Visited the volunteer printing workshop on Tuesday. They want a 3D printed body-powered prosthetic arm for people whose arm ends below the elbow. It has no motor or battery; bending the elbow works the hand. Each arm is made to one wearer's measure, about 12 a year. The first is for an adult's left side.

**Fit**
- Upper arm 90 mm across.
- Forearm 75 mm across just below the elbow, 60 mm at its end, 150 mm long.
- 380 mm from elbow to knuckles, to match her right arm.
- No wider than 130 mm at the elbow, for a coat sleeve.
- Under 1 kg.

**Use**
- Light picking and placing, up to 0.5 kg, often of odd shapes.
- With the arm straight the hand is open and asks no effort.
- It still takes a 65 mm cup with the elbow bent 30°, which is how she reaches across a table.
- It is shut by 65°. She must still be able to bend on to 90°.
- Holding a fist or a cup may ask 6 N m of her elbow at most.
- Her other hand turns this one from palm up to palm down, and it stays where she leaves it.
- Indoors and in the street, 0 to 40 °C, with rain and sweat.
- Whatever carries the pull from elbow to hand must be replaceable at home with a screwdriver and a hex key.

**Maker**
- Everything is done by two or three people at weekends. Their printer builds 220 mm high at most and doesn't take soft filament.
- Material and bought parts should stay under €120 an arm. There is no money for steel tools.

---

**What the elbow has to supply**

The only power is 90° of elbow bend. The first 30° must leave the hand open enough for a cup, the fist must be shut by 65°, and the rest of the bend must not be blocked by a hand that is already closed. The load is 0.5 kg, or 4.9 N, held by friction between thumb and fingers. The wearer may spend 6 N m.

**Cords behind the elbow, a spring for each digit**

A cord in front of the elbow would go slack as the arm bends, so the cords cross behind it. They leave the forearm 23 mm before the hinge and enter the cuff 37 mm beyond it. The distance between these two points is about 62 mm with the arm straight, 82 at 30°, 95 at 55° and 106 at 90°. The elbow so draws 20, 33 and 44 mm.

The digits need 14 to 26 mm. Each cord therefore starts with 8 to 16 mm of slack, set by a row of screw holes 4 mm apart, and the hand should be shut at 55°. Something must give over the last 11 mm, or the fist would lock the elbow.

One spring with balance bars would share the pull. But when one finger is blocked open and its neighbour closes, the ends of a bar must part by 14 mm or more. Between cords that lie 15 mm apart it would stand almost on end. Each digit instead has its own latex band, stretched to 2.4 to 2.7 times its length over a PETG post and spool. The spool rests on the post's bar, so the cord moves its digit without lag and meets the band's full pull as soon as the digit is stopped.

Wall and bore of the band set the grip: a 4 mm wall on a 10 mm bore for the thumb, 2 on 10 for index and middle finger, 1 on 12 for the other two. At 66° I estimate 57, 33, 33, 14 and 14 N, together 151 N. On a lever of 22 mm that is 3.3 N m.

At the thumb, about 0.55 of 57 N arrives after friction. On a 10 mm lever, with the pad some 50 mm from the joint, it presses with 31 × 10 / 50 = 6.2 N, and index and middle finger together press as hard against it. Silicone pads with a friction of 0.8 hold 2 × 0.8 × 6.2 = 9.9 N, twice the load, as is usual for a friction grip. A 3 mm wall on a 12 mm bore would pull the thumb with 38 N and hold 6.7 N. That is 1.4 times the load, too little for a hot cup.

**An elbow hinge inside 130 mm**

The lugs stand 88 mm apart, to clear the foam round the elbow. That leaves 21 mm a side. A pin through two overlapping 10 mm lugs would reach 128 mm, would need a separate return spring, and would force the wearer's elbow onto one fixed axis.

A flexible link on each side needs only one layer of lugs, 18 mm thick, and the arm is 124 mm wide there. Its 10.5 mm ends snap into keyholes 36 mm apart, and its 6 mm web bends between them. Cast straight, the links help to straighten the arm. Both together ask about 1.9 N m at 66°, so the fist costs 3.3 + 1.9 = 5.2 N m.

With every digit blocked open at 90°, the link on the thumb's side carries an estimated 170 N. A link 14 mm thick would sway sideways at just that load once its rubber has crept. At 18 mm it takes at least 170 × 18 / 14 = 219 N.

**Digits that open themselves**

Pins would mean ten axles and five return cords. The same kind of link does both jobs here: 6 mm ends, 16 mm apart, and a 2 mm web. It is cast bent 25° backward, so it holds the open finger against a soft plate between the segments. Bevels on the palm side give 80° at the finger knuckles and 90° at the middle joints.

**A wrist with cords through it**

Five cords must pass a joint that turns by half a turn. Through holes 4.5 mm from the axis, their way changes by at most 2.6 mm. At 20 mm it would change by up to 11 mm, about half of a finger's stroke. So the hand is screwed to a hollow PLA spindle, 56 mm across, which plugs into the forearm.

A hard PETG ring takes the cords' pull. Friction there would hold a closed hand but not an open one, so three pieces of rubber tube click into twelve flutes, every 30°. The estimate is 1 N m, against 4.9 N × 50 mm = 0.25 N m from the load. An M8 brass set screw in a groove keeps the spindle in and ends the turn after 210°. Brass won't rust in rain or sweat.

**Shells round the limb, under a 220 mm ceiling**

The cuff's bore is 96 mm, for a 90 mm arm and 3 mm of foam. The forearm is a trough, closed toward the wrist, with a 1.2 mm PETG lid that three 20 mm straps wrap onto the limb. Two more straps hold the cuff.

The 380 mm to the knuckles makes the forearm 272 mm long. Upright it doesn't fit the printer, and two pieces would need a joint across the socket. Leaning at 45° on its lugs it stands about 216 mm high in one piece. Its support stands in the trough, where foam hides the marks.

Palm, forearm and cuff are PLA with three walls and 20% infill, which saves weight. PLA prints cheaply and is still stiff at 40 °C. Cords run in printed bores, with PTFE tube in the long bends, and turn on saddles of 10 mm radius at the wrist, the elbow and the tensioners.

**Soft pieces without soft filament**

Twelve links, a palm pad and five tip pads have to be soft. At €120 an arm the whole year's material is €1,440, less than one steel mould. They are cast or pressed by hand in printed resin moulds: links and palm pad in polyurethane rubber, tip pads in silicone. The moulds can be kept for the next wearer of that size. Bands, detents, cord and straps are cut from stock lengths, and the screws are standard.

**Stringing, assembly and repair**

The palm gets its pad, spindle, ring and detents. Links and segments slide in from the side: middle, ring, index and little finger, then the thumb. Each cord loops through its fingertip and runs back doubled, and the tip pads close over the loops. The cords are led into the forearm's tubes, the hand is plugged in and the set screw turned home.

The elbow links join the cuff. The cords are tied to their spools with the arm straight, and the tensioners then move two to four holes toward the elbow. Cover, foam and straps follow.

To replace a cord, the cover comes off, the tensioners are unscrewed to slacken the other cords, and the set screw comes out. The hand must then move 63 mm to leave the forearm, which opens both ends of the cord's way. The fingertip's pad is peeled out to reach the loop.

**Check against the brief**

The model below still lacks the change asked for under repair at home and stainless tapping screws, and no arm should go to a wearer before both are in.

- **Fit:** met. The foam leaves 90 mm for the upper arm. For the forearm it leaves 80 mm of width and 75 of height below the elbow, which is just enough, and about 66 by 63 mm where the limb ends. It reaches 176 mm from the elbow, past the limb's 150. The lid can rock up a little on a thicker limb. The index and middle knuckles are 380 mm from the elbow.
- **Width:** met, 124 mm over the lugs.
- **Mass:** estimated at 760 g, perhaps 860 with all small parts. Under 1 kg either way; to be weighed.
- **0.5 kg:** to be tested, wet as well as dry. The estimated margin is 2: the pads must press with 2 × 4.9 / (2 × 0.8) = 6.1 N and press with 6.2. It rests on their friction, with nothing to spare for latex that slackens while stretched. How long a band keeps its pull must be measured, and sets when it is replaced. The test must also watch the thumb's own links, which its 57 N load half as hard again as 38 N would.
- **Odd shapes:** each digit stops on its own; to be tested.
- **Open and without effort when straight:** the cords keep at least 8 − 2.6 = 5.4 mm of slack however the wrist is turned, and the links are at rest; met.
- **65 mm cup at 30°:** about 76 mm estimated between thumb and index; to be tested at both ends of the wrist's turn.
- **Shut by 65°:** 55° estimated; to be tested. The bands let the elbow go on to 90°.
- **6 N m:** 5.2 estimated in the fist and perhaps 5.8 round a cup, which is too close to the limit to count as met, for rubber stiffens in the cold; to be tested at 0 °C. If it goes over, the elbow links need a thinner web, and their sway load a new sum.
- **Wrist:** the range is met, 210° against 180°. Its hold is to be tested.
- **0 to 40 °C, rain and sweat:** to be tested in wear. PLA softens in a hot parked car. The tapping screws have no material set yet, and must be stainless.
- **Repair at home:** missed by the glue, and otherwise to be tested. A cross-head screwdriver and a 4 mm key undo every screw, but the other four cords may be too short to let the hand come right off, and would then have to be retied. Each new knot needs a drop of glue. Each cord must get a fastening that holds without glue and can let out well over 63 mm, so that the hand can be laid aside and the tubes in the bore's floor reached; its hold has to be tested.
- **€120:** not costed. Printed shells, hand casting in printed moulds and stock bands serve it, but material and bought parts must be priced before release.
- **Weekend work, 12 a year:** not shown; the hours to print, cast and string one arm have to be added up.

There is no elbow lock, and the brief asks for none, so the wearer must keep the arm bent to hold on. Two weak spots stay open. The pads end short of the fingertips, and the smallest things are nipped on bare PLA; if they slip in trials, the pads must reach further. With every digit blocked open at 90°, an elbow link carries an estimated 170 N. It would sway sideways at about 320 N when new and 219 N once the rubber has crept, so the links need a yearly look, and a crept link must first be shown to bear the 170 N at 40 °C.

design.py (build123d, millimetres) builds the pieces and their assembly, and ends with product, the parts list, where each made piece names the folder of its shop programs. Part 1 of 3:

FILE: design.py
"""Elbow-driven printed prosthetic arm, left, adult size, with the fist shut."""

import math
from bisect import bisect
from functools import cache

from build123d import *


# ---------------------------------------------------------------- skeleton
# The arm's frame has its origin in the wrist ring: x toward the elbow, z to the palm side, the thumb at -y.
AXIS_HEIGHT = 55
ELBOW_X, ELBOW_Z, ELBOW_ANGLE = 280, -6, 66
ELBOW_SHUT, ELBOW_RANGE = 55, 90  # from straight: where the hand is shut, and the full bend
WRIST_TURN = (-180, 30)  # from palm down, through thumb up, to a little past palm up
PLAY = 0.2  # a side, between printed faces

# A digit's frames have their origin in a joint: x toward the tip, z to the palm side.
# width, back and front of the hinge line at the root; how far in front of it the cord runs; lengths of base and tip; how far the two joints are bent
DIGITS = {
    "Index": dict(at=(-100, -27, -40), fan=-2, width=19, back=10, front=13, arm=8, base=35, tip=45, bent=(63, 75)),
    "Middle": dict(at=(-100, -5.5, -40), fan=1, width=20, back=10, front=13, arm=8, base=39, tip=50, bent=(55, 57)),
    "Ring": dict(at=(-94, 15.5, -37), fan=6, width=18, back=9.5, front=12.5, arm=7.5, base=35, tip=46, bent=(52, 54)),
    "Little": dict(at=(-81, 34.5, -29), fan=12, width=16, back=8.5, front=11.5, arm=7, base=29, tip=39, bent=(51, 50)),
    "Thumb": dict(at=(-36, -35, 34.5), width=24, back=11, front=15, arm=10, base=29, tip=48, bent=(45, 35)),
}
FINGERS = [name for name in DIGITS if name != "Thumb"]
THUMB_TILT, THUMB_TURN, THUMB_LEAN = 18, 11, 22  # outward, across the palm, toward the fingers
# The bevels before and behind each joint: together they are its range.
FINGER_BEVELS, LITTLE_BEVELS, THUMB_BEVELS = ((38, 42), (50, 40)), ((34, 46), (50, 40)), ((24, 24), (28, 22))

# ---------------------------------------------------------------- digits
DIGIT_FULLNESS = 2.6
# share of the length, then of the root's width, back and front
BASE_ROWS = [(0, 1, 1, 1), (0.5, 0.97, 0.88, 0.96), (1, 0.97, 0.88, 0.9)]
TIP_ROWS = [(0, 0.97, 0.88, 0.82), (0.25, 0.96, 0.72, 0.85), (0.5, 0.96, 0.56, 0.88), (0.75, 0.94, 0.55, 0.78), (1, 0.86, 0.56, 0.52)]
TIP_DOME = 0.5  # its length, as a share of the width
LINK_REACH, LINK_BALL, LINK_WEB, LINK_BEND = 8, 6, 2, 4.8  # joint to ball, ball, web, joint to where the web runs straight
LINK_SHARES = (0.98, 0.94)  # of a digit's width and back: the same link serves both its joints
CUSHION, CUSHION_ROOT = 2, 0.8  # the plate between the backs of two segments, and the fillet at its root
LINK_PRELOAD = 25  # a free link is bent backward so far, and holds its open joint against the cushion
RIDGE_H, RIDGE_W, RIDGE_RAMP = 0.5, 2.2, 0.7  # a ridge in the middle of each keyhole
SPLIT_W, SPLIT_FROM = 2.4, 4.3  # the split in each ball, which snaps over that ridge
NECK, MOUTH_BACK, MOUTH_FRONT = LINK_WEB + 2 * PLAY, 2, 2.6  # a keyhole's mouth flares, so that the web bends over its whole length
CORD_D, CORD_BORE = 0.5, 2.5
TUBE_D, TUBE_ID, TUBE_BORE = 3, 2, 3.3  # PTFE tube lines the cords' long bends in forearm and thumb mound
FLARE_R, FLARE_ARC, FLARE_SEAT = 0.8, 70, 0.4  # a forearm tube's wrist end is flared, and bears on its bore's mouth so far from the flare's root
FLARE_ROOM, FLARE_LIP = 1.5, 3.4  # the flare snaps in behind a lip
SADDLE_R, SADDLE_ARC, SADDLE_REACH = 10, 64, 16  # wherever a cord leaves a passage at an angle, it turns on a printed saddle
LOOP_BORE, LOOP_SPREAD, LOOP_X, LOOP_SUNK, LOOP_POCKET = 2, 2, 14, 3.4, 5
PAD_FROM, PAD_END, PAD_WIDTH, PAD_PROUD = 12, 5, 0.6, 0.7
PAD_DRAFT = 10  # the walls of a pad's recess lean outward, which leaves its rim blunt
PAD_FLOOR, PAD_SLOPE, PAD_PLAY = 0.52, 7, 0.1  # floor of the recess, as a share of the front; play a side
KEEL_FROM, KEEL_END, KEEL_NECK, KEEL_FOOT, KEEL_DEPTH = 8, 2, 4, 6.4, 2.5  # a dovetail under each pad runs on to its front end

# ---------------------------------------------------------------- palm
WRIST_R, RING_T, RING_PROUD, RING_EDGE = 34, 4, 1.5, 1.2
WRIST_FACE = RING_T / 2
# x, y from, y to, z from, z to, fullness, rise of the little finger's side
PALM_ROWS = [
    (-108, -28, 33, -42, -33, 3, 4),
    (-96, -29, 34, -43, -31, 3, 4),
    (-86, -33, 37, -46, -23, 3, 4),
    (-74, -37, 41, -49, -11, 2.8, 3.5),
    (-62, -39, 42, -46, 1, 2.6, 3),
    (-50, -39, 41, -41, 12, 2.5, 2.2),
    (-38, -38, 39, -37, 23, 2.3, 1.2),
    (-25, -36, 36, -35, 31, 2.1, 0.3),
    (-12, -34, 34, -34, 34, 2, 0),
    (0, -34, 34, -34, 34, 2, 0),
]
# x in the joint's frame; what the width, back and front gain there; how far the section moves sideways
KNUCKLE_ROWS = [(-60, -8, -18, -4, 0), (-40, -3, -6, 0, 0), (-22, 1, 0.5, 2, 0), (-3, 0, 0, 0, 0), (30, 0, 0, 0, 0)]
INDEX_KNUCKLE_ROWS = [(-64, -2, -24, 8, -5), (-44, 3, -8, 8, -2), (-23, 5, 4, 4, 0), (-3, 0, 0, 0, 0), (30, 0, 0, 0, 0)]
MOUND_ROWS = [(-62, 0, 4, 16, 6), (-42, 8, 14, 23, 4), (-22, 7, 11, 14, 2), (-4, 1, 3, 1.5, 0), (6, 0, 0, 0, 0)]
KNUCKLE_BLEND, MOUND_BLEND, KNUCKLE_SLOT = (4, 10), 14, 13  # a knuckle's fillet widens toward the wrist
FINGER_SEAT, THUMB_SEAT = (2.4, 30), (14, 21)  # how much wider than its digit a seat is cut, and how high
KEYHOLE_WAYS = [("Index", 1, 10), ("Ring", -1, 22), ("Little", -1, 8)]  # side and length of the ways by which the root links slide in
MARK_W, MARK_DEPTH, MARK_PALM, MARK_ARM = 0.8, 0.5, 9, 5  # setting marks, a quarter turn apart
PALM_PAD_TILT, PALM_PAD_SUNK = 38, 1.6
PALM_PAD_DRAFT, PALM_PAD_SPAN = 18, (28, 48)  # the walls of its recess lean outward, between these heights
PALM_PAD = [(-76, -27), (-81, -18), (-79, -3), (-69, 17), (-56, 30), (-43, 33), (-27, 29), (-12, 25), (-1, 20), (3, 8), (5, -6), (1, -13), (-10, -14), (-21, -17), (-31, -24), (-41, -31.5), (-53, -34.5), (-65, -33)]
PALM_PAD_CROWN, PALM_PAD_FULLNESS, PALM_PAD_RIM = (-48, 0, 44.5), 3.5, 0.6  # the top of the pad's dome, in its frame; how full that is; how far its rim stands proud
CREASES, CREASE_D, CREASE_DEPTH = [(-79, -15, -4), (-74, 3, -10), (-65.5, 19, -18)], 3, 0.8  # start and slant of the pad's creases, which lead to the gaps between the fingers
CREASE_L = 15

# ---------------------------------------------------------------- wrist joint
CUP_R, CUP_WALL, JOURNAL_PLAY, LEAD_IN = 28, 2.2, 0.3, 0.6
HUB_DEPTH, HUB_FLAT, HUB_WEB, HUB_WELL_R, HUB_BELL = 6, 26.5, 4, 13, 22  # a cord leaves the hub at up to so many degrees
HUB_END = -WRIST_FACE - HUB_DEPTH
JOURNALS, RELIEF = (18, 49), 2.7  # the spindle's bore is relieved between these two
# Three pockets lighten the palm: x and radius of their walls, which lean together so that they print without support
PALM_HOLLOW, SPOKE_W = [(-21, 9), (-36, 17.5), (-36, 19), (-26, 26), (-16, 29.5), (-12.5, 29.5), (-9, 26)], 9
CORD_RING, CORD_CORNER_X, CORD_BEND = 4.5, -20, 20  # each cord has its own bore, which starts along the axis and curves to its digit
CORD_STARTS = {"Thumb": 120, "Index": 180, "Middle": 240, "Ring": 300, "Little": 0}
THUMB_TUBE_SHORT = 2.5  # the thumb's tube ends on a shoulder so far inside its bore
WRIST_SCREW_D, WRIST_SCREW_L, WRIST_SCREW_R, WRIST_PILOT, WINDOW_R = 2.9, 19, 20, 2.3, 14
WRIST_SCREW_ANGLES = (15, 135, 255)
PIN_X, PIN_D, PIN_L, PIN_PITCH, PIN_TIP_D, PIN_KEY, PIN_TIP_R = 58, 8, 12, 1.25, 2, 4, 24.7  # set screw ISO 4027 M8, with a cone point
NUT_D, NUT_L, NUT_TOP = 9, 6, 34.4  # its heat-set insert
GROOVE_PLAY, GROOVE_WALL = 0.1, 1.7
DETENT_D, DETENT_ID, DETENT_L, DETENT_X, DETENT_R, DETENT_ANGLES = 6, 3, 12, 4.5, 26, (75, 195, 315)
FLUTE_D, FLUTE_R, FLUTES = 7, 25.3, 12

# ---------------------------------------------------------------- forearm
# x, half width, depth under the axis, height over it, fullness
FOREARM_ROWS = [(0, 34, 34, 34, 2), (30, 34, 34, 34, 2), (65, 35, 35, 34, 2), (105, 38, 39, 34, 2.1), (145, 42, 46, 34, 2.1), (185, 46, 52, 34, 2.2), (225, 48, 55, 34, 2.2), (280, 48, 55, 33, 2.2)]
RIM_Z, OPENING_X, OPENING_R = 4, 72, 23
BROW, BROW_FROM, BROW_L = 2, 42, 36  # the closed tube's top sweeps up to the opening
BORE_END = 65  # the floor of the wrist spindle's bore
BOWL_X, BOWL_DEPTH, BOWL_R, BOWL_Z = 78, 26, 34, -1  # the closed end of the socket
LINER_X, LINER_R, LINER_Z, LINER_T, FOREARM_LINER_ARC = 205, 43, -7.5, 3, 88
FOREARM_BACK = [(272, -6), (270, -27), (263, -43), (252, -53), (241, -61)]  # cut away behind the elbow
# x, how far round under the widest line the rib runs, its centre's depth in the shell
RIB_ROWS = [(31, 44, 5.2), (52, 45, 2.8), (80, 47, 0.8), (120, 49, 0.2), (200, 52, 0.2), (280, 52, 0.2)]
RIB_R, RIB_BORE_FROM, RIB_END, RIB_THROAT = 4.8, 120, 256.5, 2.4
RIB_DIVE, RIB_DIVE_ANGLE = [(3.5, 22), (22, 31.5), (38, 38)], 42  # the bore's way to its rib: from the wrist's floor, and from the axis; degrees round from the back
# half of a rib's section, across and outward from its centre: a full crest, steep flanks and a small fillet at the foot
RIB_SECTION = [(2, 4.6), (3.5, 3.6), (4.2, 2.1), (4.5, 0.7), (5.2, -0.4), (5, -1.9), (3, -3)]
INSERT_SUNK, INSERT_NARROW, INSERT_T, INSERT_TUCK, INSERT_END = 2.3, 6, 1.2, 3.5, 256  # sunk under the shell's outline at the crown and at the flanks
INSERT_RIDGE, INSERT_RIDGE_W, INSERT_BEAD, INSERT_BEAD_FROM, INSERT_BEAD_W = 1.2, 7, 1.4, 1.2, 2.6  # the crease along its crown, and the bead round its nose
INSERT_DIP, INSERT_DIP_TO = 1.2, 105  # its nose dips under the rim, which leaves it room to rock

# ---------------------------------------------------------------- elbow
LUG_R, LUG_IN, LUG_OUT = 12, 44, 62
LUG_SKIRT = [(0, 3.3, 13.6), (1.4, 3, 14.6), (3.5, 1.8, 13.6), (6, 0.8, 12.6), (10, 0, 11.6)]  # a lug flares into its shell: from its inner face, shift toward the shell, radius
LUG_TAIL = [(0, 60.5, 11), (8, 59.5, 11), (16, 57, 11), (26, 53.2, 10), (38, 50, 8)]  # the ridge that blends a cuff's lug in: from the lug's centre, crest, half width
ELBOW_REACH, ELBOW_BALL, ELBOW_WEB, ELBOW_BEND = 18, 10.5, 6, 9
ELBOW_NECK, ELBOW_PLAY = 10.5, 0.1  # a keyhole guides the web so far from its ball, and so closely
ELBOW_Y = (LUG_IN + LUG_OUT) / 2
BEAD_H, BEAD_W = 0.3, 2  # a low bead round each ball goes in by hand, wetted with soap, and snaps into a groove in its keyhole
TAB_OUTLINE = [(4.5, 0), (4, -9), (7, -21), (7, -25)]  # half the tab's width, by its height
TAB_T, TAB_BOW_FROM, TAB_BOW_R = 3, -5, 29  # under its neck it curves in with the shells
TAB_LEAN = 9  # in the bent elbow it lies along the forearm's edge
TAB_GROOVES, TAB_GROOVE_D = (-5.5, -8), 1  # two fine grooves across its neck

# ---------------------------------------------------------------- cuff
# The cuff's frame has its origin in the elbow: x toward the shoulder, z to the front of the arm.
CUFF_R, CUFF_WALL, CUFF_Z, CUFF_RIM, CUFF_TOP, CUFF_SLANT = 52, 4, -11, 11.5, 203, 4
CUFF_BACK = [(9, -1), (13, -21), (25, -41), (37, -55), (50, -67)]
CUFF_LIP = [(14, -0.6), (9, 0.1), (5, 1), (2, 2.1), (0, 2.2)]  # the shoulder end flares: from the end, and out of the wall
CUFF_RIB_ANGLE, CUFF_RIB_END, CUFF_RIB_D, CUFF_RIB_BLEND = 42, 63, 9.4, 3
CUFF_RIB_NOSE = [(28, -43), (38, -50.5), (52, -56)]  # a rib's slanted end, seen from the side
CUFF_BORE, CUFF_BORE_RISE, CUFF_SADDLES = 3, 1.2, (37, 56)  # the square passage in a rib, and where its two saddles start
HORN_FROM, HORN_R, HORN_ARC = 59.5, 56.3, 11  # under the cover the rib widens round its second saddle
EDGE_R = 1.4
# A tray under the cover gives each tensioner a lane of its own, which ends in a comb with a saddle
LANE_PITCH, LANE_W, LANE_NOSE, TRAY_R, TRAY_ARC, TRAY_END, TRAY_RAMP = 15, 12.4, 5, 58.6, 76, 190.5, 1.2
COMB_X, COMB_T, COMB_BORE, RAIL_FROM, RAIL_RISE = 82, 10, 2.2, 150, 0.8
# The cords are tied taut, with the elbow straight and the tensioners in the last hole. Each is then moved so many holes toward the elbow,
# so that the digits, which take up different lengths, shut together
HOLE_LAST, HOLE_PITCH, HOLE_COUNT = 184, 4, 6
HOLE_USED = {"Thumb": 4, "Index": 2, "Middle": 3, "Ring": 4, "Little": 4}
SCREW_D, COVER_SCREW_L, TENSIONER_SCREW_L, PILOT_D, CLEAR_D, HEAD_HOLE_D = 2, 10, 10, 1.6, 2.4, 5.5  # lengths and pilot
TENSIONER_L, BAR_W, HEAD_SUNK, HEAD_SEAT_D = 40, 4.4, 1, 4.2
BUSH_D, BUSH_FLANGE, BUSH_H, BUSH_FOOT, BUSH_RIM, KNOT_REACH = 5, 7.4, 7, 0.6, 0.4, 9
# The bands are cut from latex tube, as for a prosthetic hook; a band's bore and wall, given here in this order, set its digit's grip
BAND_W = 7
BANDS = {"Thumb band": (10, 4, ["Thumb"]), "Finger band": (10, 2, ["Index", "Middle"]), "Light band": (12, 1, ["Ring", "Little"])}
# x, then the depth of the cover's shoulder, of its flank at COVER_FLANK from the middle, and of its crown
COVER_ROWS = [
    (47, -33, -48.5, -54),
    (51, -40.5, -55, -58),
    (56, -45.5, -60.5, -62.5),
    (64, -48, -65, -69.5),
    (75, -49.5, -67.5, -75.5),
    (90, -50.5, -69, -78.5),
    (115, -51.5, -70.5, -80),
    (145, -52, -71, -80.5),
    (170, -51.5, -70.5, -80),
    (197, -50, -68.5, -78.5),
]
COVER_TO, COVER_HALF, COVER_FLANK, COVER_WALL = 192, 46.5, 30, 2
COVER_SCALLOP = [(51, 35), (52.5, 26), (55.5, 15), (58, 0)]  # its lower end, from one rib to the middle
COVER_NOTCH_X, COVER_NOTCH_R = 50, 6.2  # that end is notched round both ribs
COVER_LEDGE, COVER_EAR_R, COVER_EDGE = (2.4, 1.4), 4, 1.2  # width and rise of the ledge along each shoulder; round of the two ears; chamfer of the upper end
COVER_RIM_Z, BOSS_D, BOSS_SEAT = -36.5, 8, 6.4
POST_D, POST_H = 5.5, 2  # a post on the cuff lengthens the thread of each cover screw
COVER_SCREWS = [(184, -48), (184, 48), (73, 0)]  # x, degrees round from the back
FLAP_NEAR, FLAP_FLAT, FLAP_R, FLAP_ARC, FLAP_FROM, FLAP_RAKE, LINER_TOP = 42, 12, 40, 80, 52, 38, 196
# The two tapered panels of the sleeve: x, half width, height and centre of their outer faces at both ends
SLEEVE_FROM, SLEEVE_END, SLEEVE_ARC, SLEEVE_RAKE, SLEEVE_RAKE_Z = BOWL_X + BOWL_DEPTH, 258, 110, 0.5, 12
SLEEVE_TOP = [(SLEEVE_FROM, 31.5, 30.5, 0), (SLEEVE_END, 42.6, 30.5, 0)]
SLEEVE_BOTTOM = [(SLEEVE_FROM, BOWL_R, BOWL_R, BOWL_Z), (LINER_X, LINER_R - 2 * PLAY, LINER_R - 2 * PLAY, LINER_Z)]
GUSSET_FROM, GUSSET_ARC, GUSSET_RELIEF, GUSSET_TOP = 33, 106, 1.9, 26  # its sides are cut back to clear the insert, and level at the top

# ---------------------------------------------------------------- straps
STRAP_W, STRAP_T, STRAP_PILE, STRAP_TAIL = 20, 1.2, 0.4, 24
SLOT_L, SLOT_W, SLOT_PITCH, SLOT_RIM, SLOT_PROUD = 30, 3.2, 8.6, 3.6, 1.4
SLOT_CREST, SLOT_FOOT, SLOT_SUNK = 1, 6, 0.3  # from a slot's edge: where its rim starts to fall, and where it has run out so far under the shell's skin
BAR_T, TUNNEL_L = 4.2, STRAP_W + 2  # the bar between two slots, and the strap's way behind it
FOREARM_STRAPS, FOREARM_SLOT_Z = (130, 180, 230), -10.5
CUFF_STRAPS, CUFF_SLOT_ANGLE, CUFF_STRAP_SLACK, CUFF_STRAP_LEAN = (72, 172), 5, (0, 25), (0, 7)

ARM = Pos(0, 0, AXIS_HEIGHT)
ELBOW = Pos(ELBOW_X, 0, ELBOW_Z)
CUFF = ELBOW * Rot(0, -ELBOW_ANGLE, 0)
CUFF_END = Rot(Y=-CUFF_SLANT)  # square to the cuff's slanted shoulder end
FOREARM_LEAN = Rot(Y=-135)  # leaning so, with its trough downward, the forearm stands within the printer's 220
SIDES = (-1, 1)


def sin(degrees):
    return math.sin(math.radians(degrees))


def cos(degrees):
    return math.cos(math.radians(degrees))


def tan(degrees):
    return math.tan(math.radians(degrees))


def spot(place, x=0, y=0, z=0):
    return (place * Pos(x, y, z)).position


def way(place, x=0, y=0, z=0):
    return (spot(place, x, y, z) - place.position).normalized()


def steps(start, end, count):
    return [start + (end - start) * k / count for k in range(count + 1)]


# ---------------------------------------------------------------- sculpted bodies
def row_at(rows, x):
    """The sizes at x, on curves that pass through the rows and never overshoot them."""
    x = min(max(x, rows[0][0]), rows[-1][0])
    k = min(bisect([row[0] for row in rows], x), len(rows) - 1) - 1
    span = rows[k + 1][0] - rows[k][0]
    t, sizes = (x - rows[k][0]) / span, []
    for column in range(1, len(rows[0])):
        near = [min(max(i, 0), len(rows) - 2) for i in (k - 1, k, k + 1)]
        rates = [(rows[i + 1][column] - rows[i][column]) / (rows[i + 1][0] - rows[i][0]) for i in near]
        p, q = (2 * a * b / (a + b) * span if a * b > 0 else 0 for a, b in zip(rates, rates[1:]))
        sizes.append((1 - t) ** 2 * ((1 + 2 * t) * rows[k][column] + t * p) + t * t * ((3 - 2 * t) * rows[k + 1][column] + (t - 1) * q))
    return sizes


def oval_point(angle, half, under, over, fullness):
    """(y, z) on an oval: fullness 2 is an ellipse, more is squarer."""
    c, s = cos(angle), sin(angle)
    r = (abs(c) ** fullness + abs(s) ** fullness) ** (-1 / fullness)
    return half * r * c, (over if s > 0 else under) * r * s


def outline(x, points):
    return Wire([Edge.make_spline([Vector(x, y, z) for y, z in points], periodic=True, parameters=list(range(len(points) + 1)))])


def oval(x, half, under, over, fullness, count=24):
    return outline(x, [oval_point(a, half, under, over, fullness) for a in steps(-90, 270, count)[:-1]])


def rod(start, end, diameter):
    start, end = Vector(start), Vector(end)
    return Solid.make_cylinder(diameter / 2, (end - start).length, Plane(start, z_dir=end - start))


def pipe(path, diameter):
    return Solid.sweep(Face(Wire.make_circle(diameter / 2, Plane(path @ 0, z_dir=path % 0))), path)


def flare(place):
    """The bell mouth of a cord tube, opening along z."""
    wall, bend = (TUBE_D - TUBE_ID) / 2, (TUBE_D / 2 + FLARE_R, 0)
    with BuildPart() as bell:
        with BuildSketch(Plane.XZ):
            with BuildLine():
                faces = [CenterArc(bend, radius, 180, -FLARE_ARC) for radius in (FLARE_R, FLARE_R + wall)]
                for end in (0, 1):
                    Line(faces[0] @ end, faces[1] @ end)
            make_face()
        revolve(axis=Axis.Z)
    return place * bell.part


def tube_start(path):
    return Plane(path @ 0, z_dir=-(path % 0)).location


def make_tube(path, flared=True):
    """A length of PTFE tube as it lies in its bore. The cord enters and leaves it in line; the flare, made with a warm nail, only holds it there"""
    with BuildPart() as tube:
        with BuildSketch(Plane(path @ 0, z_dir=path % 0)):
            Circle(TUBE_D / 2)
            Circle(TUBE_ID / 2, mode=Mode.SUBTRACT)
        sweep(path=path)
        if flared:
            add(flare(tube_start(path)))
    return tube.part


def flare_room(path):
    """The chamber round a tube's flare, the lip behind which it snaps, and the lip's lead-in."""
    mouth, lip, end = TUBE_D / 2 + FLARE_R, FLARE_LIP / 2, 2 * TUBE_D
    with BuildPart() as room:
        with BuildSketch(Plane.XZ):
            chamber = [(TUBE_D / 2, -1), (TUBE_BORE / 2 + 0.05, FLARE_SEAT), (mouth, FLARE_R), (mouth, FLARE_ROOM)]
            Polygon((0, -1), *chamber, (lip, FLARE_ROOM), (lip, FLARE_ROOM + FLARE_R), (lip + FLARE_ROOM, end), (0, end), align=None)
        revolve(axis=Axis.Z)
    return tube_start(path) * room.part


def saddle_place(point, heading, toward, aside=0):
    """A saddle's frame: the cord leaves its passage along x, aside from point, and turns toward z."""
    heading, toward = Vector(heading).normalized(), Vector(toward)
    return Plane(point, x_dir=heading, z_dir=toward - heading * toward.dot(heading)).location * Pos(0, 0, aside)


def saddle_room(size, tail):
    """The end of a square passage, whose wall curves away under the cord. The strongest strand presses it with 10 MPa, a fifth of what PLA bears"""
    near, far = CORD_D / 2, CORD_D / 2 - size
    with BuildPart() as room:
        with BuildSketch(Plane.XZ):
            with BuildLine():
                arc = CenterArc((0, near + SADDLE_R), SADDLE_R, -90, SADDLE_ARC)
                end = arc @ 1 + (arc % 1) * size
                Polyline(arc @ 1, end, (SADDLE_REACH, end.Y), (SADDLE_REACH, far), (-tail, far), (-tail, near), arc @ 0)
            make_face()
        extrude(amount=size / 2, both=True)
    return room.part


def on_saddle(place, angle):
    """The cord's frame where it has turned through angle."""
    radius = SADDLE_R + CORD_D / 2
    return place * Pos(0, 0, radius) * Rot(Y=-angle) * Pos(0, 0, -radius)


def wraps(first, second):
    """How far a taut cord turns on each of two saddles."""
    places, angles, radius = (first, second), [0, 0], SADDLE_R + CORD_D / 2
    for k in (0, 1) * 4:
        aim = spot(places[k].inverse(), *on_saddle(places[1 - k], angles[1 - k]).position) - Vector(0, 0, radius)
        angles[k] = math.degrees(math.atan2(aim.Z, aim.X) + math.asin(radius / math.hypot(aim.X, aim.Z)))
    return angles


# ---------------------------------------------------------------- digits
def bevels(name):
    return {"Thumb": THUMB_BEVELS, "Little": LITTLE_BEVELS}.get(name, FINGER_BEVELS)


@cache
def frames(name):
    """In the arm's frame: the digit's seat on the palm, its base, the far end of its base, its tip."""
    d = DIGITS[name]
    if name == "Thumb":
        seat = Pos(d["at"]) * Rot(X=THUMB_TILT) * Rot(Z=-THUMB_TURN) * Rot(Y=-90 - THUMB_LEAN)
    else:
        seat = Pos(d["at"]) * Rot(Z=180 - d["fan"])
    base = seat * Rot(Y=-d["bent"][0])
    return seat, base, base * Pos(d["base"], 0, 0), base * Pos(d["base"], 0, 0) * Rot(Y=-d["bent"][1])


def digit_sizes(name, rows, share):
    d = DIGITS[name]
    return [size * factor for size, factor in zip((d["width"] / 2, d["back"], d["front"]), row_at(rows, share))]


def keyhole_outline():
    """The seat of a digit link's ball, seen from the side."""
    with BuildSketch(Plane.XZ) as seat:
        with Locations((LINK_REACH, 0)):
            Circle(LINK_BALL / 2)
            Rectangle(LINK_REACH - LINK_BEND, NECK, align=(Align.MAX, Align.CENTER))
    return seat.sketch


def joint_room(bevel, width, reach=30):
    """What a joint takes from the segment on its +x side: end face, bevel, and a keyhole from flank to flank."""
    with BuildPart() as room:
        with BuildSketch(Plane.XZ):
            lower = [(-reach, -reach), (CUSHION / 2, -reach), (CUSHION / 2, -MOUTH_BACK), (LINK_BEND, -NECK / 2), (LINK_REACH, -NECK / 2)]
            upper = [(LINK_REACH, NECK / 2), (LINK_BEND, NECK / 2), (max(MOUTH_FRONT * tan(bevel), CUSHION / 2), MOUTH_FRONT), (reach * tan(bevel), reach), (-reach, reach)]
            Polygon(*lower, *upper, align=None)
        extrude(amount=width / 2, both=True)
        with BuildSketch():
            seat = [(0, width / 2), (LINK_BALL / 2, width / 2), (LINK_BALL / 2, RIDGE_W / 2), (LINK_BALL / 2 - RIDGE_H, RIDGE_W / 2 - RIDGE_RAMP)]
            Polygon(*((LINK_REACH - r, y) for r, y in seat), *((LINK_REACH - r, -y) for r, y in seat[::-1]), align=None)
        revolve(axis=Axis((LINK_REACH, 0, 0), (0, 1, 0)))
    return room.part


def make_base(name):
    d = DIGITS[name]
    with BuildPart() as base:
        add(Solid.make_loft([oval(s * d["base"], *digit_sizes(name, BASE_ROWS, s), DIGIT_FULLNESS) for s in steps(0, 1, 4)]))
        add(joint_room(bevels(name)[0][1], 2 * d["width"]), mode=Mode.SUBTRACT)
        add(Pos(d["base"], 0, 0) * Rot(Z=180) * joint_room(bevels(name)[1][0], 2 * d["width"]), mode=Mode.SUBTRACT)
        with BuildSketch(Plane.YZ):
            with Locations((0, d["arm"])):
                Circle(CORD_BORE / 2)
        extrude(amount=d["base"], mode=Mode.SUBTRACT)
    return base.part


@cache
def tip_skin(name):
    d = DIGITS[name]
    dome = TIP_DOME * d["width"]
    stations = [(x, 1) for x in steps(0, d["tip"] - dome, 10)] + [(d["tip"] - dome * (1 - sin(a)), cos(a)) for a in (18, 36, 52, 66, 77, 85)]
    return Solid.make_loft([oval(x, *(size * f for size in digit_sizes(name, TIP_ROWS, x / d["tip"])), DIGIT_FULLNESS - 0.6 * x / d["tip"]) for x, f in stations])


def pad_floor(name):
    """The floor of a tip's recess, with its origin at the recess's near end."""
    return Pos(PAD_FROM, 0, PAD_FLOOR * DIGITS[name]["front"]) * Rot(Y=PAD_SLOPE)


def pad_block(name, play=0):
    """The room of a tip's pad, from its floor to well outside the tip."""
    d = DIGITS[name]
    length, width = d["tip"] - PAD_FROM - PAD_END - 2 * play, PAD_WIDTH * d["width"] - 2 * play
    with BuildPart() as block:
        with BuildSketch() as floor:
            with Locations((play, 0)):
                Rectangle(length, width, align=(Align.MIN, Align.CENTER))
            fillet(floor.vertices().group_by(Axis.X)[-1], 0.48 * width)
            fillet(floor.vertices().group_by(Axis.X)[0], 0.25 * width)
        extrude(amount=d["front"])
        draft(block.faces().sort_by(Axis.Z)[1:-1], Plane.XY, -PAD_DRAFT)
    return block.part


def pad_keel(name):
    """The dovetail under a pad. It snaps into the solid middle of the tip, and the recess's walls take the shear"""
    with BuildPart() as keel:
        with BuildSketch(Plane.YZ.offset(KEEL_FROM)):
            flank = [(KEEL_NECK / 2, 0), (KEEL_NECK / 2, -0.6), (KEEL_FOOT / 2, 0.8 - KEEL_DEPTH), (KEEL_FOOT / 2 - 0.8, -KEEL_DEPTH)]
            Polygon(*flank[::-1], *((-y, z) for y, z in flank), align=None)
        extrude(amount=DIGITS[name]["tip"] - PAD_FROM - PAD_END - KEEL_FROM - KEEL_END)
    return keel.part


def loop_bore(name, side):
    """From its mouth in the tip's bevel to the pocket under the pad."""
    d = DIGITS[name]
    return Vector(d["arm"] * tan(bevels(name)[1][1]), side * LOOP_SPREAD, d["arm"]), Vector(LOOP_X, side * LOOP_SPREAD, PAD_FLOOR * d["front"] - LOOP_SUNK)


def make_tip(name):
    d = DIGITS[name]
    with BuildPart() as tip:
        add(tip_skin(name))
        add(joint_room(bevels(name)[1][1], 2 * d["width"]), mode=Mode.SUBTRACT)
        add(pad_floor(name) * pad_block(name), mode=Mode.SUBTRACT)
        add(pad_floor(name) * pad_keel(name), mode=Mode.SUBTRACT)
        # The cord comes up one bore, turns under the pad and goes back down the other
        bores = [loop_bore(name, side) for side in SIDES]
        with BuildSketch(Plane.XY.offset(bores[0][1].Z - LOOP_BORE / 2 - PLAY)):
            with Locations((LOOP_X + LOOP_POCKET / 2 - 1, 0)):
                RectangleRounded(LOOP_POCKET, 2 * LOOP_SPREAD + LOOP_BORE + 1.4, 0.6)
        extrude(amount=d["front"], mode=Mode.SUBTRACT)
        add([rod(start + (start - end).normalized() * 2 * LOOP_BORE, end, LOOP_BORE) for start, end in bores], mode=Mode.SUBTRACT)
    return tip.part


def make_pad(name):
    with BuildPart() as pad:
        add(pad_block(name, PAD_PLAY))
        add(Pos(0, 0, PAD_PROUD) * pad_floor(name).inverse() * tip_skin(name), mode=Mode.INTERSECT)
        add(pad_keel(name))
    return pad.part


def dog_bone(reach, ball, web, bend, angle):
    """Side view of a link: one ball at -x, the other turned up through angle about the origin."""
    near, far = Vector(-reach, 0), Vector(cos(angle), sin(angle)) * reach
    with BuildSketch(Plane.XZ) as bone:
        with BuildLine():
            if angle:
                FilletPolyline(near, (0, 0), far, radius=bend / tan(abs(angle) / 2))
            else:
                Line(near, far)
            offset(amount=web / 2)
        make_face()
        with Locations(near, far):
            Circle(ball / 2)
    return bone.sketch


def link_place(name, joint):
    """A link's frame halves the angle of its joint."""
    return frames(name)[2 * joint] * Rot(Y=-DIGITS[name]["bent"][joint] / 2)


def link_rise(angle):
    """How far the middle of a bent link's web lies inside the corner of its two ends."""
    return LINK_BEND * tan(angle / 4)


def make_link(name, angle):
    """A digit's hinge and return spring, bent through angle; it is free at -LINK_PRELOAD. It holds the open joint with about 14 N mm, twice the finger's weight."""
    d = DIGITS[name]
    half, back, rise = LINK_SHARES[0] * d["width"] / 2, LINK_SHARES[1] * d["back"], link_rise(angle)
    root = rise - LINK_WEB / 2 - CUSHION_ROOT - 0.6
    with BuildPart() as link:
        with BuildSketch(Plane.XZ) as side:
            add(Plane.XZ.to_local_coords(Rot(Y=angle / 2) * dog_bone(LINK_REACH, LINK_BALL, LINK_WEB, LINK_BEND, angle)))
            with Locations((0, root)):
                Rectangle(CUSHION, rise - root, align=(Align.CENTER, Align.MIN))
            fillet(side.vertices().filter_by_position(Axis.X, -CUSHION / 2 - 0.01, CUSHION / 2 + 0.01).group_by(Axis.Y)[1], CUSHION_ROOT)
        extrude(amount=half, both=True)
        with BuildSketch(Plane.YZ.shift_origin((0, 0, rise))):
            with BuildLine():
                arc = Spline([oval_point(a, half - 0.1, back + rise / 2, d["front"], DIGIT_FULLNESS) for a in steps(180, 360, 12)])
                Line(arc @ 1, arc @ 0)
            make_face()
        extrude(amount=CUSHION / 2, both=True)
        # Each ball is split, and is pushed in from the flank until its halves lie on both sides of the keyhole's ridge
        with Locations(Rot(Y=180 + angle / 2), Rot(Y=-angle / 2)):
            with Locations((SPLIT_FROM, 0, 0)):
                Box(LINK_REACH, SPLIT_W, LINK_BALL + 0.4, align=(Align.MIN, Align.CENTER, Align.CENTER), mode=Mode.SUBTRACT)
    return link.part


def make_bent_link(name, joint):
    return make_link(name, DIGITS[name]["bent"][joint])


# ---------------------------------------------------------------- palm
def oval_depth(y, z, half, under, over, fullness):
    """About how far (y, z) lies outside an oval."""
    high = over if z > 0 else under
    u, v = abs(y) / half + 1e-9, abs(z) / high + 1e-9
    r = (u**fullness + v**fullness) ** (1 / fullness)
    return (r - 1) / math.hypot((u / r) ** (fullness - 1) / half, (v / r) ** (fullness - 1) / high)


def ease(t):
    t = min(max(t, 0), 1)
    return t * t * (3 - 2 * t)


def blend(a, b, radius):
    """The union of two depths, with a fillet."""
    return min(a, b) - max(radius - abs(a - b), 0) ** 3 / (6 * radius**2) * 1.5


def stub(name):
    """The depth outside the knuckle or mound that carries a digit."""
    d, seat = DIGITS[name], frames(name)[0]
    rows = {"Thumb": MOUND_ROWS, "Index": INDEX_KNUCKLE_ROWS}.get(name, KNUCKLE_ROWS)
    axes = [tuple(way(seat, *axis)) for axis in ((1, 0, 0), (0, 1, 0), (0, 0, 1))]
    gains = cache(lambda x: row_at(rows, x))

    def depth(point):
        x, y, z = (sum(a * (p - o) for a, p, o in zip(axis, point, d["at"])) for axis in axes)
        width, back, front, aside = gains(round(x, 2))
        back = d["back"] + back
        flank = oval_depth(y - aside, z - max(4 - back, 0), (d["width"] + width) / 2, max(back, 4), d["front"] + front, DIGIT_FULLNESS - 0.5 * ease(-x / 30))
        if name == "Thumb":
            flank = -blend(-flank, 2.5 - x - max(z, 0) * tan(THUMB_BEVELS[0][0]), 5)
        return -blend(-flank, x - rows[0][0], 12)

    return depth


def palm_section(x, stubs):
    """The palm's outline at x: its core, with the knuckles and the thumb's mound blended in."""
    y0, y1, z0, z1, fullness, rise = row_at(PALM_ROWS, x)
    middle, half, high = (y0 + y1) / 2, (y1 - y0) / 2, (z1 - z0) / 2
    fade = ease((-x - WRIST_FACE) / 20)
    fillet_size = KNUCKLE_BLEND[0] + (KNUCKLE_BLEND[1] - KNUCKLE_BLEND[0]) * ease((x + 88) / 30)

    def level(y):
        return (z0 + z1) / 2 + rise * (y / half + (y / half) ** 2)

    def depth(y, z):
        core = body = oval_depth(y - middle, z - level(y), half, high, high, fullness)
        for name in FINGERS:
            body = blend(body, stubs[name]((x, y, z)), fillet_size)
        return core + fade * (blend(body, stubs["Thumb"]((x, y, z)), MOUND_BLEND) - core)

    points, spread = [], fade * max(half - 0.6 * high - 2, 0)
    for angle in steps(-90, 270, 120):
        y, out = middle + spread * cos(angle), 0
        dy, dz = cos(angle) * (1 - 0.7 * fade * sin(angle) ** 2), sin(angle)
        for _ in range(60):
            gap = depth(y + dy * out, level(y) + dz * out)
            out -= max(gap, -6) * 0.8
            if abs(gap) < 0.003:
                break
        points.append(Vector(y + dy * out, level(y) + dz * out))
    quarters = [Edge.make_spline(points[k : k + 31]) for k in range(0, 120, 30)]
    return outline(x, [(p.X, p.Y) for quarter in quarters for p in quarter.positions(steps(0, 1, 16)[:-1])])


@cache
def palm_skin():
    stubs = {name: stub(name) for name in DIGITS}
    return Solid.make_loft([palm_section(x, stubs) for x in steps(-WRIST_FACE, PALM_ROWS[0][0] + 4, 30)])


PALM_PAD_PLACE = Rot(Y=-PALM_PAD_TILT)


def top_of(body, x, y):
    return max(point.Z for point, _ in body.find_intersection_points(Axis((x, y, 0), (0, 0, 1))))


def palm_pad_outline(grown=lambda point: 0):
    """The pad's rim in plan, as lengths of one smooth curve. grown tells how far each of its points moves outward."""
    rim = Edge.make_spline([Vector(point) for point in PALM_PAD], periodic=True)
    points = [Vector(point) + rim.tangent_at(Vector(point)).cross(Vector(0, 0, -grown(point))) for point in PALM_PAD]
    rim = Edge.make_spline(points, periodic=True)
    return Wire([Edge.make_spline([a, b], [rim.tangent_at(a), rim.tangent_at(b)]) for a, b in zip(points, points[1:] + points[:1])])


def palm_pad_prism(play=0):
    """Its walls pass through the palm's skin on the pad's rim."""
    skin = palm_under_pad(0)
    height = {point: top_of(skin, *point) for point in PALM_PAD}
    return Solid.make_loft([Pos(0, 0, z) * palm_pad_outline(lambda point: play + (z - height[point]) * tan(PALM_PAD_DRAFT)) for z in PALM_PAD_SPAN], ruled=True)


def palm_under_pad(lift):
    """The palm's skin in the pad's frame, moved toward the pad's face."""
    return Pos(0, 0, lift) * PALM_PAD_PLACE.inverse() * palm_skin()


def round_axis(x, radius, angle):
    return Vector(x, radius * cos(angle), radius * sin(angle))


@cache
def palm_way(name, past=0):
    """A cord's bore, from the floor of the wrist's socket to the bevel of its digit's seat, or past it"""
    arm = DIGITS[name]["arm"]
    start, corner = (round_axis(x, CORD_RING, CORD_STARTS[name]) for x in (HUB_END, CORD_CORNER_X))
    mouth = spot(frames(name)[0], -arm * tan(bevels(name)[0][0]), 0, arm)
    with BuildLine() as bore:
        FilletPolyline(start, corner, mouth + (mouth - corner).normalized() * past, radius=CORD_BEND)
    return bore.wire()


def thumb_tube_way():
    """The thumb's cord turns most, and runs in a tube between a shoulder in the palm and the spindle's floor"""
    return palm_way("Thumb", -THUMB_TUBE_SHORT)


def setting_marks(start, end):
    with BuildPart() as marks:
        with Locations(*(Rot(X=a) for a in steps(0, 270, 3))):
            with Locations(((start + end) / 2, 0, WRIST_R - MARK_DEPTH)):
                Box(abs(end - start), MARK_W, 4, align=(Align.CENTER, Align.CENTER, Align.MIN))
    return marks.part


def hub_outline(x, play):
    with BuildSketch(Plane.YZ.offset(x)) as hub:
        Circle(CUP_R + play)
        with Locations((0, HUB_FLAT + play)):
            Rectangle(2 * CUP_R, CUP_R, align=(Align.CENTER, Align.MIN), mode=Mode.SUBTRACT)
    return hub.sketch


def palm_hollow():
    """Three pockets, between the spokes that take the wrist's screws"""
    with BuildPart() as pocket:
        with BuildSketch():
            Polygon((0, PALM_HOLLOW[0][1]), *PALM_HOLLOW, (0, PALM_HOLLOW[-1][1]), align=None)
        revolve(axis=Axis.X)
        with Locations(*(Rot(X=angle) for angle in WRIST_SCREW_ANGLES)):
            Box(4 * CUP_R, WRIST_R, SPOKE_W, align=(Align.CENTER, Align.MIN, Align.CENTER), mode=Mode.SUBTRACT)
    return pocket.part


def make_palm():
    with BuildPart() as palm:
        add(palm_skin())
        add(PALM_PAD_PLACE * (palm_pad_prism(PLAY) - palm_under_pad(-PALM_PAD_SUNK)), mode=Mode.SUBTRACT)
        # The knuckles end one behind the other, with a slot between each two.
        front = []
        for name in FINGERS:
            half = DIGITS[name]["width"] / 2 - PLAY
            flanks = [[spot(frames(name)[0], x, side * half) for x in (-KNUCKLE_SLOT, 0)] for side in (1, -1)]
            front += flanks[0] + flanks[1][::-1]
        front = [front[1] + Vector(0, -20), *front[2:-2], front[-2] + Vector(0, 20)]
        with BuildSketch(Plane.XY.offset(-70)):
            Polygon(*((p.X, p.Y) for p in front), (-130, front[-1].Y), (-130, front[0].Y), align=None)
        extrude(amount=70, dir=(0, 0, 1), mode=Mode.SUBTRACT)
        for name, d in DIGITS.items():
            wider, reach = THUMB_SEAT if name == "Thumb" else FINGER_SEAT
            add(frames(name)[0] * Rot(Z=180) * joint_room(bevels(name)[0][0], d["width"] + wider, reach), mode=Mode.SUBTRACT)
        # The keyholes run on through the palm's flanks. The middle finger's is in line with the index finger's; the ring finger's passes in front of the little knuckle
        for name, side, length in KEYHOLE_WAYS:
            seat = frames(name)[0]
            extrude(seat * Pos(0, side * DIGITS[name]["width"] / 4, 0) * Rot(Z=180) * keyhole_outline(), amount=length, dir=way(seat, 0, side), mode=Mode.SUBTRACT)
        # Socket for the wrist spindle, its screws and the cords
        extrude(hub_outline(HUB_END, PLAY), amount=HUB_DEPTH, mode=Mode.SUBTRACT)
        add(palm_hollow(), mode=Mode.SUBTRACT)
        add([rod(round_axis(0, WRIST_SCREW_R, a), round_axis(-WRIST_FACE - WRIST_SCREW_L - 2, WRIST_SCREW_R, a), WRIST_PILOT) for a in WRIST_SCREW_ANGLES], mode=Mode.SUBTRACT)
        add([pipe(palm_way(name, 2 * CORD_BORE), CORD_BORE) for name in FINGERS], mode=Mode.SUBTRACT)
        tube = thumb_tube_way()
        for room in (pipe(tube, TUBE_BORE), rod(tube @ 1 - tube % 1, tube @ 1 + (tube % 1) * (THUMB_TUBE_SHORT + CORD_BORE), TUBE_ID)):
            add(room, mode=Mode.SUBTRACT)
        add(setting_marks(0, -WRIST_FACE - MARK_PALM), mode=Mode.SUBTRACT)
    return palm.part


def cushion():
    """The palm pad's dome: from its crown it curves down, all round, to a rim that follows the palm's skin."""
    skin, crown, rim = palm_under_pad(PALM_PAD_RIM), Vector(PALM_PAD_CROWN), []
    for point in palm_pad_outline().positions(steps(0, 1, 48)[:-1]):
        x, y = point.X - crown.X, point.Y - crown.Y
        rim.append((math.degrees(math.atan2(y, x)), math.hypot(x, y), crown.Z - top_of(skin, point.X, point.Y)))
    rows = sorted((angle + turn, *sizes) for angle, *sizes in rim for turn in (-360, 0, 360))

    def dome(x, y):
        reach, drop = row_at(rows, math.degrees(math.atan2(y, x)))
        share = math.hypot(x, y) / reach
        fall = share**PALM_PAD_FULLNESS if share < 1 else 1 + math.tanh(PALM_PAD_FULLNESS * (share - 1))
        return crown + Vector(x, y, -drop * fall)

    xs, ys = (steps(min(sizes) - middle - 3, max(sizes) - middle + 3, 30) for sizes, middle in zip(zip(*PALM_PAD), crown))
    return Solid.extrude(Face.make_surface_from_array_of_points([[dome(x, y) for y in ys] for x in xs], tol=0.03), (0, 0, -crown.Z / 2))

def crease(dome, x, y, slant):
    """A round groove in the cushion, which runs out at both ends."""
    points = [Vector(x + s * CREASE_L * cos(slant), y + s * CREASE_L * sin(slant)) for s in steps(0, 1, 4)]
    depths = (-0.5, 0.9, 1, 0.5, -0.5)
    return pipe(Edge.make_spline([Vector(p.X, p.Y, top_of(dome, p.X, p.Y) + CREASE_D / 2 - share * CREASE_DEPTH) for p, share in zip(points, depths)]), CREASE_D)


def make_palm_pad():
    dome = cushion()
    with BuildPart() as pad:
        add(dome)
        add(palm_pad_prism(), mode=Mode.INTERSECT)
        add(palm_under_pad(-PALM_PAD_SUNK), mode=Mode.SUBTRACT)
        add([crease(dome, *sizes) for sizes in CREASES], mode=Mode.SUBTRACT)
    return pad.part


# ---------------------------------------------------------------- wrist
# The hand is screwed to a wide hollow spindle, which plugs into the forearm's closed end. The cords' pull goes through the hard ring,
# three rubber detents keep the setting, and a set screw keeps the spindle in. With that screw out the hand comes off, and both ends
# of the cords' way lie open
SPINDLE_END = BORE_END - 2 * PLAY
PIN_APEX = PIN_TIP_R - PIN_TIP_D / 2


def make_wrist_ring():
    """The thrust washer between hand and forearm. It is hard, so that the fist's 124 N add only 1 N m to the turn of the wrist."""
    with BuildPart() as ring:
        with BuildSketch(Plane.YZ):
            Circle(WRIST_R + RING_PROUD)
            Circle(CUP_R + PLAY, mode=Mode.SUBTRACT)
        extrude(amount=RING_T / 2, both=True)
        chamfer(ring.edges().filter_by(GeomType.CIRCLE).group_by(SortBy.RADIUS)[0], 2 * PLAY)
        fillet(ring.edges().filter_by(GeomType.CIRCLE).group_by(SortBy.RADIUS)[-1], RING_EDGE)
    return ring.part


def pin_groove():
    """The V in which the set screw's point runs. Screwed in, the point bears on its far flank and takes up the hand's end play; its ends stop the turn"""
    floor, rim = PIN_TIP_R - PLAY, CUP_R + 1
    with BuildPart() as groove:
        with BuildSketch():
            Polygon(*((side * (r - PIN_APEX + GROOVE_PLAY), r) for side, r in ((-1, floor), (1, floor), (1, rim), (-1, rim))), align=None)
        revolve(axis=Axis.X, revolution_arc=WRIST_TURN[1] - WRIST_TURN[0])
        with Locations(Rot(X=-90), Rot(X=WRIST_TURN[1] - WRIST_TURN[0] - 90)):
            with Locations((0, 0, floor)):
                Cone(floor - PIN_APEX, rim - PIN_APEX, rim - floor, align=(Align.CENTER, Align.CENTER, Align.MIN))
    return Pos(PIN_X, 0, 0) * Rot(X=-90 - WRIST_TURN[1]) * groove.part


def along_wrist(start, end, radius, angles, diameter):
    return [rod(round_axis(start, radius, angle), round_axis(end, radius, angle), diameter) for angle in angles]


def hub_bell():
    """A cord's hole in the spindle's hub. It widens all round like a saddle, for the cord swings as the hand is turned"""
    bore, lead = TUBE_ID / 2, HUB_WEB - SADDLE_R * sin(HUB_BELL)
    with BuildPart() as bell:
        with BuildSketch():
            with BuildLine():
                arc = CenterArc((lead, bore + SADDLE_R), SADDLE_R, -90, HUB_BELL + 2)
                Polyline(arc @ 1, ((arc @ 1).X, 0), (0, 0), (0, bore + lead), arc @ 0)
            make_face()
        revolve(axis=Axis.X)
    return bell.part


def make_wrist_spindle():
    """Turns with the hand in the forearm's tube, and carries the cords near the axis. 200 N on the knuckles bend it with 4.4 MPa"""
    bore, under_groove, floor = CUP_R - CUP_WALL, PIN_TIP_R - PLAY - GROOVE_WALL, -WRIST_FACE
    with BuildPart() as spindle:
        with BuildSketch():
            outside = [(HUB_END, CUP_R - LEAD_IN), (HUB_END + LEAD_IN, CUP_R), (SPINDLE_END - LEAD_IN, CUP_R), (SPINDLE_END, CUP_R - LEAD_IN)]
            rim = [(SPINDLE_END, bore), (SPINDLE_END - bore + under_groove, under_groove), (PIN_X - 2, under_groove), (PIN_X - 2 - bore + under_groove, bore)]
            hub = [(floor + 2.6, bore), (floor, bore - 2.6), (floor, HUB_WELL_R + HUB_DEPTH - HUB_WEB), (HUB_END + HUB_WEB, HUB_WELL_R), (HUB_END + HUB_WEB, 0), (HUB_END, 0)]
            Polygon(*outside, *rim, *hub, align=None)
        revolve(axis=Axis.X)
        with BuildSketch(Plane.XZ):  # the flat that keys it to the palm
            Polygon((HUB_END, HUB_FLAT), (floor, HUB_FLAT), (floor + 2, HUB_FLAT + 2), (HUB_END, HUB_FLAT + 2), align=None)
        extrude(amount=CUP_R, both=True, mode=Mode.SUBTRACT)
        add(along_wrist(HUB_END, floor + 1, WRIST_SCREW_R, WRIST_SCREW_ANGLES, WRIST_SCREW_D + 2 * PLAY), mode=Mode.SUBTRACT)
        add([Pos(round_axis(HUB_END, CORD_RING, angle)) * hub_bell() for angle in CORD_STARTS.values()], mode=Mode.SUBTRACT)
        bosses = along_wrist(floor - 1, DETENT_X + DETENT_L + CUP_WALL, DETENT_R, DETENT_ANGLES, DETENT_D + 2 * GROOVE_WALL)
        add([boss & rod((HUB_END, 0, 0), (SPINDLE_END, 0, 0), 2 * CUP_R - CUP_WALL) for boss in bosses])
        add(along_wrist(DETENT_X - 2 * PLAY, DETENT_X + DETENT_L + 2 * PLAY, DETENT_R, DETENT_ANGLES, DETENT_D), mode=Mode.SUBTRACT)
        add(pin_groove(), mode=Mode.SUBTRACT)
    return spindle.part


def make_detent():
    """A length of rubber tube, which flattens into its own bore: by 0.2 in a flute, with 3 N, and by 0.7 between two, with 14 N, where it fills
    75% of its pocket. The hand clicks round in steps of 30 degrees at about 1 N m; the rated load turns it with 0.25"""
    with BuildPart() as detent:
        with BuildSketch():
            Circle(DETENT_D / 2)
            Circle(DETENT_ID / 2, mode=Mode.SUBTRACT)
        extrude(amount=DETENT_L)
    return detent.part


def make_wrist_pin():
    """A hexagon socket set screw with a cone point. Its origin is the middle of its top face."""
    with BuildPart() as pin:
        with BuildSketch(Plane.XZ):
            Polygon((0, -PIN_L), (PIN_TIP_D / 2, -PIN_L), (PIN_D / 2, (PIN_D - PIN_TIP_D) / 2 - PIN_L), (PIN_D / 2, -LEAD_IN), (PIN_D / 2 - LEAD_IN, 0), (0, 0), align=None)
        revolve(axis=Axis.Z)
        with BuildSketch():
            RegularPolygon(PIN_KEY / 2, 6, major_radius=False)
        extrude(amount=-PIN_KEY, mode=Mode.SUBTRACT)
    return pin.part


def make_wrist_nut():
    """A brass heat-set insert"""
    with BuildPart() as nut:
        with BuildSketch():
            Circle(NUT_D / 2)
            Circle(PIN_D / 2, mode=Mode.SUBTRACT)
        extrude(amount=-NUT_L)
    return nut.part


# ---------------------------------------------------------------- strap slots and elbow lugs
def slot_place(x, y, z, side, tilt, taper=0):
    """The frame of a pair of strap slots at (x, y, z) on a shell: y up the wall, z out of it."""
    out = Vector(-taper * cos(tilt), side * cos(tilt), sin(tilt))
    return Plane((x, side * y, z), x_dir=Vector(-side, -taper, 0), z_dir=out).location * Pos(0, 0, SLOT_PROUD)


def slot_centres():
    return [(0, side * SLOT_PITCH / 2) for side in SIDES]


def slot_rim(place, depth):
    """The soft swelling round a pair of slots. It follows its shell."""
    straight, long, wide = (SLOT_L - SLOT_W) / 2, SLOT_L / 2 + SLOT_FOOT, (SLOT_PITCH + SLOT_W) / 2 + SLOT_FOOT

    def swelling(x, y):
        away = blend(*(math.hypot(max(abs(x) - straight, 0), y - slot) for _, slot in slot_centres()), 2) - SLOT_W / 2
        fall = (SLOT_PROUD + SLOT_SUNK) * ease((away - SLOT_CREST) / (SLOT_FOOT - SLOT_CREST))
        return Vector(x, y, -fall - depth(spot(place, x, y, -SLOT_PROUD)))

    def slope(x, y):
        return (swelling(x + 0.01, y) - swelling(x - 0.01, y)).normalized()

    def section(y):
        runs = steps(-long, -straight, 5), steps(-straight, straight, 3), steps(straight, long, 5)
        top = [Edge.make_spline([swelling(x, y) for x in run], [slope(run[0], y), slope(run[-1], y)], parameters=run, scale=False) for run in runs]
        corners = [swelling(x, y) - Vector(0, 0, z) for x, z in ((long, 0), (long, SLOT_PROUD), (-long, SLOT_PROUD), (-long, 0))]
        return Wire(top + [Edge.make_line(a, b) for a, b in zip(corners, corners[1:])])

    return place * Solid.make_loft([section(y) for y in steps(-wide, wide, 16)])


@cache
def slot_room():
    """Both slots with their eased mouths, and the recess that lets the strap pass behind the bar, clear of the limb."""
    deep = 2 * BAR_T
    with BuildPart() as room:
        with BuildSketch(Plane.XY.offset(-0.7)) as slots:
            with Locations(slot_centres()):
                SlotOverall(SLOT_L, SLOT_W)
        extrude(amount=-deep)
        extrude(slots.sketch, amount=1.4, taper=-40)
        with BuildSketch(Plane.XZ):
            recess = [(TUNNEL_L / 2, -BAR_T), ((SLOT_L - SLOT_W) / 2 - 0.1, -BAR_T - 3.2), ((SLOT_L - SLOT_W) / 2 - 0.1, -deep)]
            Polygon(*recess, *((-x, z) for x, z in recess[::-1]), align=None)
        extrude(amount=SLOT_PITCH / 2, both=True)
    return room.part


@cache
def lug():
    """An elbow lug about the y axis, on the +y side, with its shell toward -x. Its inner edges are broken, for they lie against the arm."""
    with BuildPart() as boss:
        with BuildSketch(Plane.XZ.offset(-LUG_IN)):
            Circle(LUG_R)
        extrude(amount=LUG_IN - LUG_OUT)
        fillet(boss.edges().sort_by(Axis.Y)[-1], 2.2)
        chamfer(boss.edges().sort_by(Axis.Y)[0], 1)
        for y, aside, radius in LUG_SKIRT:
            with BuildSketch(Plane.XZ.offset(-LUG_IN - y)):
                with Locations((-aside, -aside)):
                    Circle(radius)
        loft(ruled=True)
    return boss.part


def lug_tail():
    """The ridge in which a lug of the cuff runs out toward the shoulder, about the lug's centre."""
    ridge = Solid.make_loft([Pos(0, LUG_IN, 0) * oval(x, crest - LUG_IN, half, half, 2) for x, crest, half in LUG_TAIL])
    return ridge - rod((-1, 0, CUFF_Z), (CUFF_TOP, 0, CUFF_Z), 2 * CUFF_R - CUFF_WALL)


def bead():
    """The bead of an elbow link's ball. Its flanks slope, so that it leads itself in."""
    with BuildPart() as ring:
        with BuildSketch():
            foot, crest = ELBOW_BALL / 2 - BEAD_H, ELBOW_BALL / 2 + BEAD_H
            flank = [(0, BEAD_W), (foot, BEAD_W), (crest, BEAD_H)]
            Polygon(*((r, ELBOW_Y - y) for r, y in flank), *((r, ELBOW_Y + y) for r, y in flank[::-1]), align=None)
        revolve(axis=Axis.Y)
    return ring.part


@cache
def keyhole():
    """The seat of an elbow link's ball on the +y side, open toward +x."""
    with BuildPart() as room:
        with BuildSketch(Plane.XZ.offset(-LUG_IN + 6)):
            Circle(ELBOW_BALL / 2)
            neck, lead = ELBOW_WEB / 2 + ELBOW_PLAY, (LUG_R + 1 - ELBOW_NECK) / 2
            Polygon((0, -neck), (ELBOW_NECK, -neck), (LUG_R + 1, -neck - lead), (LUG_R + 1, neck + lead), (ELBOW_NECK, neck), (0, neck), align=None)
        extrude(amount=LUG_IN - LUG_OUT - 7)
        add(bead())
    return room.part


def both_sides(shape):
    return [shape, shape.mirror(Plane.XZ)]


def tab_middle(end):
    """The middle of a tab's thickness down to the height end, as (y, z): level with the link's beads at its root, then bowed inward."""
    with BuildLine() as middle:
        neck = Line((ELBOW_Y, ELBOW_BEND), (ELBOW_Y, TAB_BOW_FROM))
        JernArc(neck @ 1, neck % 1, TAB_BOW_R, math.degrees(math.asin((end - TAB_BOW_FROM) / TAB_BOW_R)))
    return middle.wire()


def tab_place(angle):
    return Rot(Y=TAB_LEAN * angle / ELBOW_ANGLE)


def tab(angle):
    """A thin flap that hangs from a link's waist into the gap between the shells."""
    with BuildPart() as flap:
        with BuildSketch(Plane.XZ.offset(-ELBOW_Y)) as face:
            root = (TAB_OUTLINE[0][0], ELBOW_BEND * tan(angle / 2) + 1)
            Polygon(*((-x, z) for x, z in TAB_OUTLINE), *TAB_OUTLINE[:0:-1], root, align=None)
            fillet(face.vertices().filter_by_position(Axis.Y, -99, -1), 1.5)
        extrude(amount=LUG_OUT - LUG_IN, both=True)
        with BuildSketch(Plane.YZ):
            with BuildLine():
                add(tab_middle(TAB_OUTLINE[-1][1] - TAB_T))
                offset(amount=TAB_T / 2)
            make_face()
            with Locations(*((ELBOW_Y + TAB_T / 2, z) for z in TAB_GROOVES)):
                Circle(TAB_GROOVE_D / 2, mode=Mode.SUBTRACT)
        extrude(amount=ELBOW_REACH, both=True, mode=Mode.INTERSECT)
    return flap.part


def make_elbow_link(angle=ELBOW_ANGLE):
    """The hinge on the little finger's side, in the elbow's frame, bent through angle. It is free when straight, and so helps to open the hand."""
    with BuildPart() as link:
        extrude(Pos(0, ELBOW_Y, 0) * dog_bone(ELBOW_REACH, ELBOW_BALL, ELBOW_WEB, ELBOW_BEND, angle), amount=(LUG_OUT - LUG_IN) / 2, both=True)
        add([end * Pos(-ELBOW_REACH, 0, 0) * bead() for end in (Rot(Y=0), Rot(Y=180 - angle))])
        add(tab_place(angle) * tab(angle))
    return link.part


def make_elbow_link_thumb_side(angle=ELBOW_ANGLE):
    return mirror(make_elbow_link(angle), Plane.XZ)


# ---------------------------------------------------------------- forearm
def forearm_sizes(x, sunk=0):
    *sizes, fullness = row_at(FOREARM_ROWS, x)
    return [size - sunk for size in sizes] + [fullness]


@cache
def forearm_skin():
    rows = [(x, *forearm_sizes(x)) for x in steps(0, ELBOW_X, 20)]
    return Solid.make_loft([oval(x, half, under, over + BROW * ease((x - BROW_FROM) / BROW_L), fullness) for x, half, under, over, fullness in rows])


def insert_sizes(x, sunk=0, dip=INSERT_DIP):
    half, under, over, fullness = row_at(FOREARM_ROWS, x)
    nose = dip * ease((INSERT_DIP_TO - x) / (INSERT_DIP_TO - OPENING_X))
    return [half - INSERT_NARROW - sunk, under - INSERT_NARROW - sunk, over - INSERT_SUNK - nose - sunk, fullness]


def insert_skin(sunk=0, dip=INSERT_DIP):
    return Solid.make_loft([oval(x, *insert_sizes(x, sunk, dip)) for x in steps(BORE_END, INSERT_END + 5, 25)])
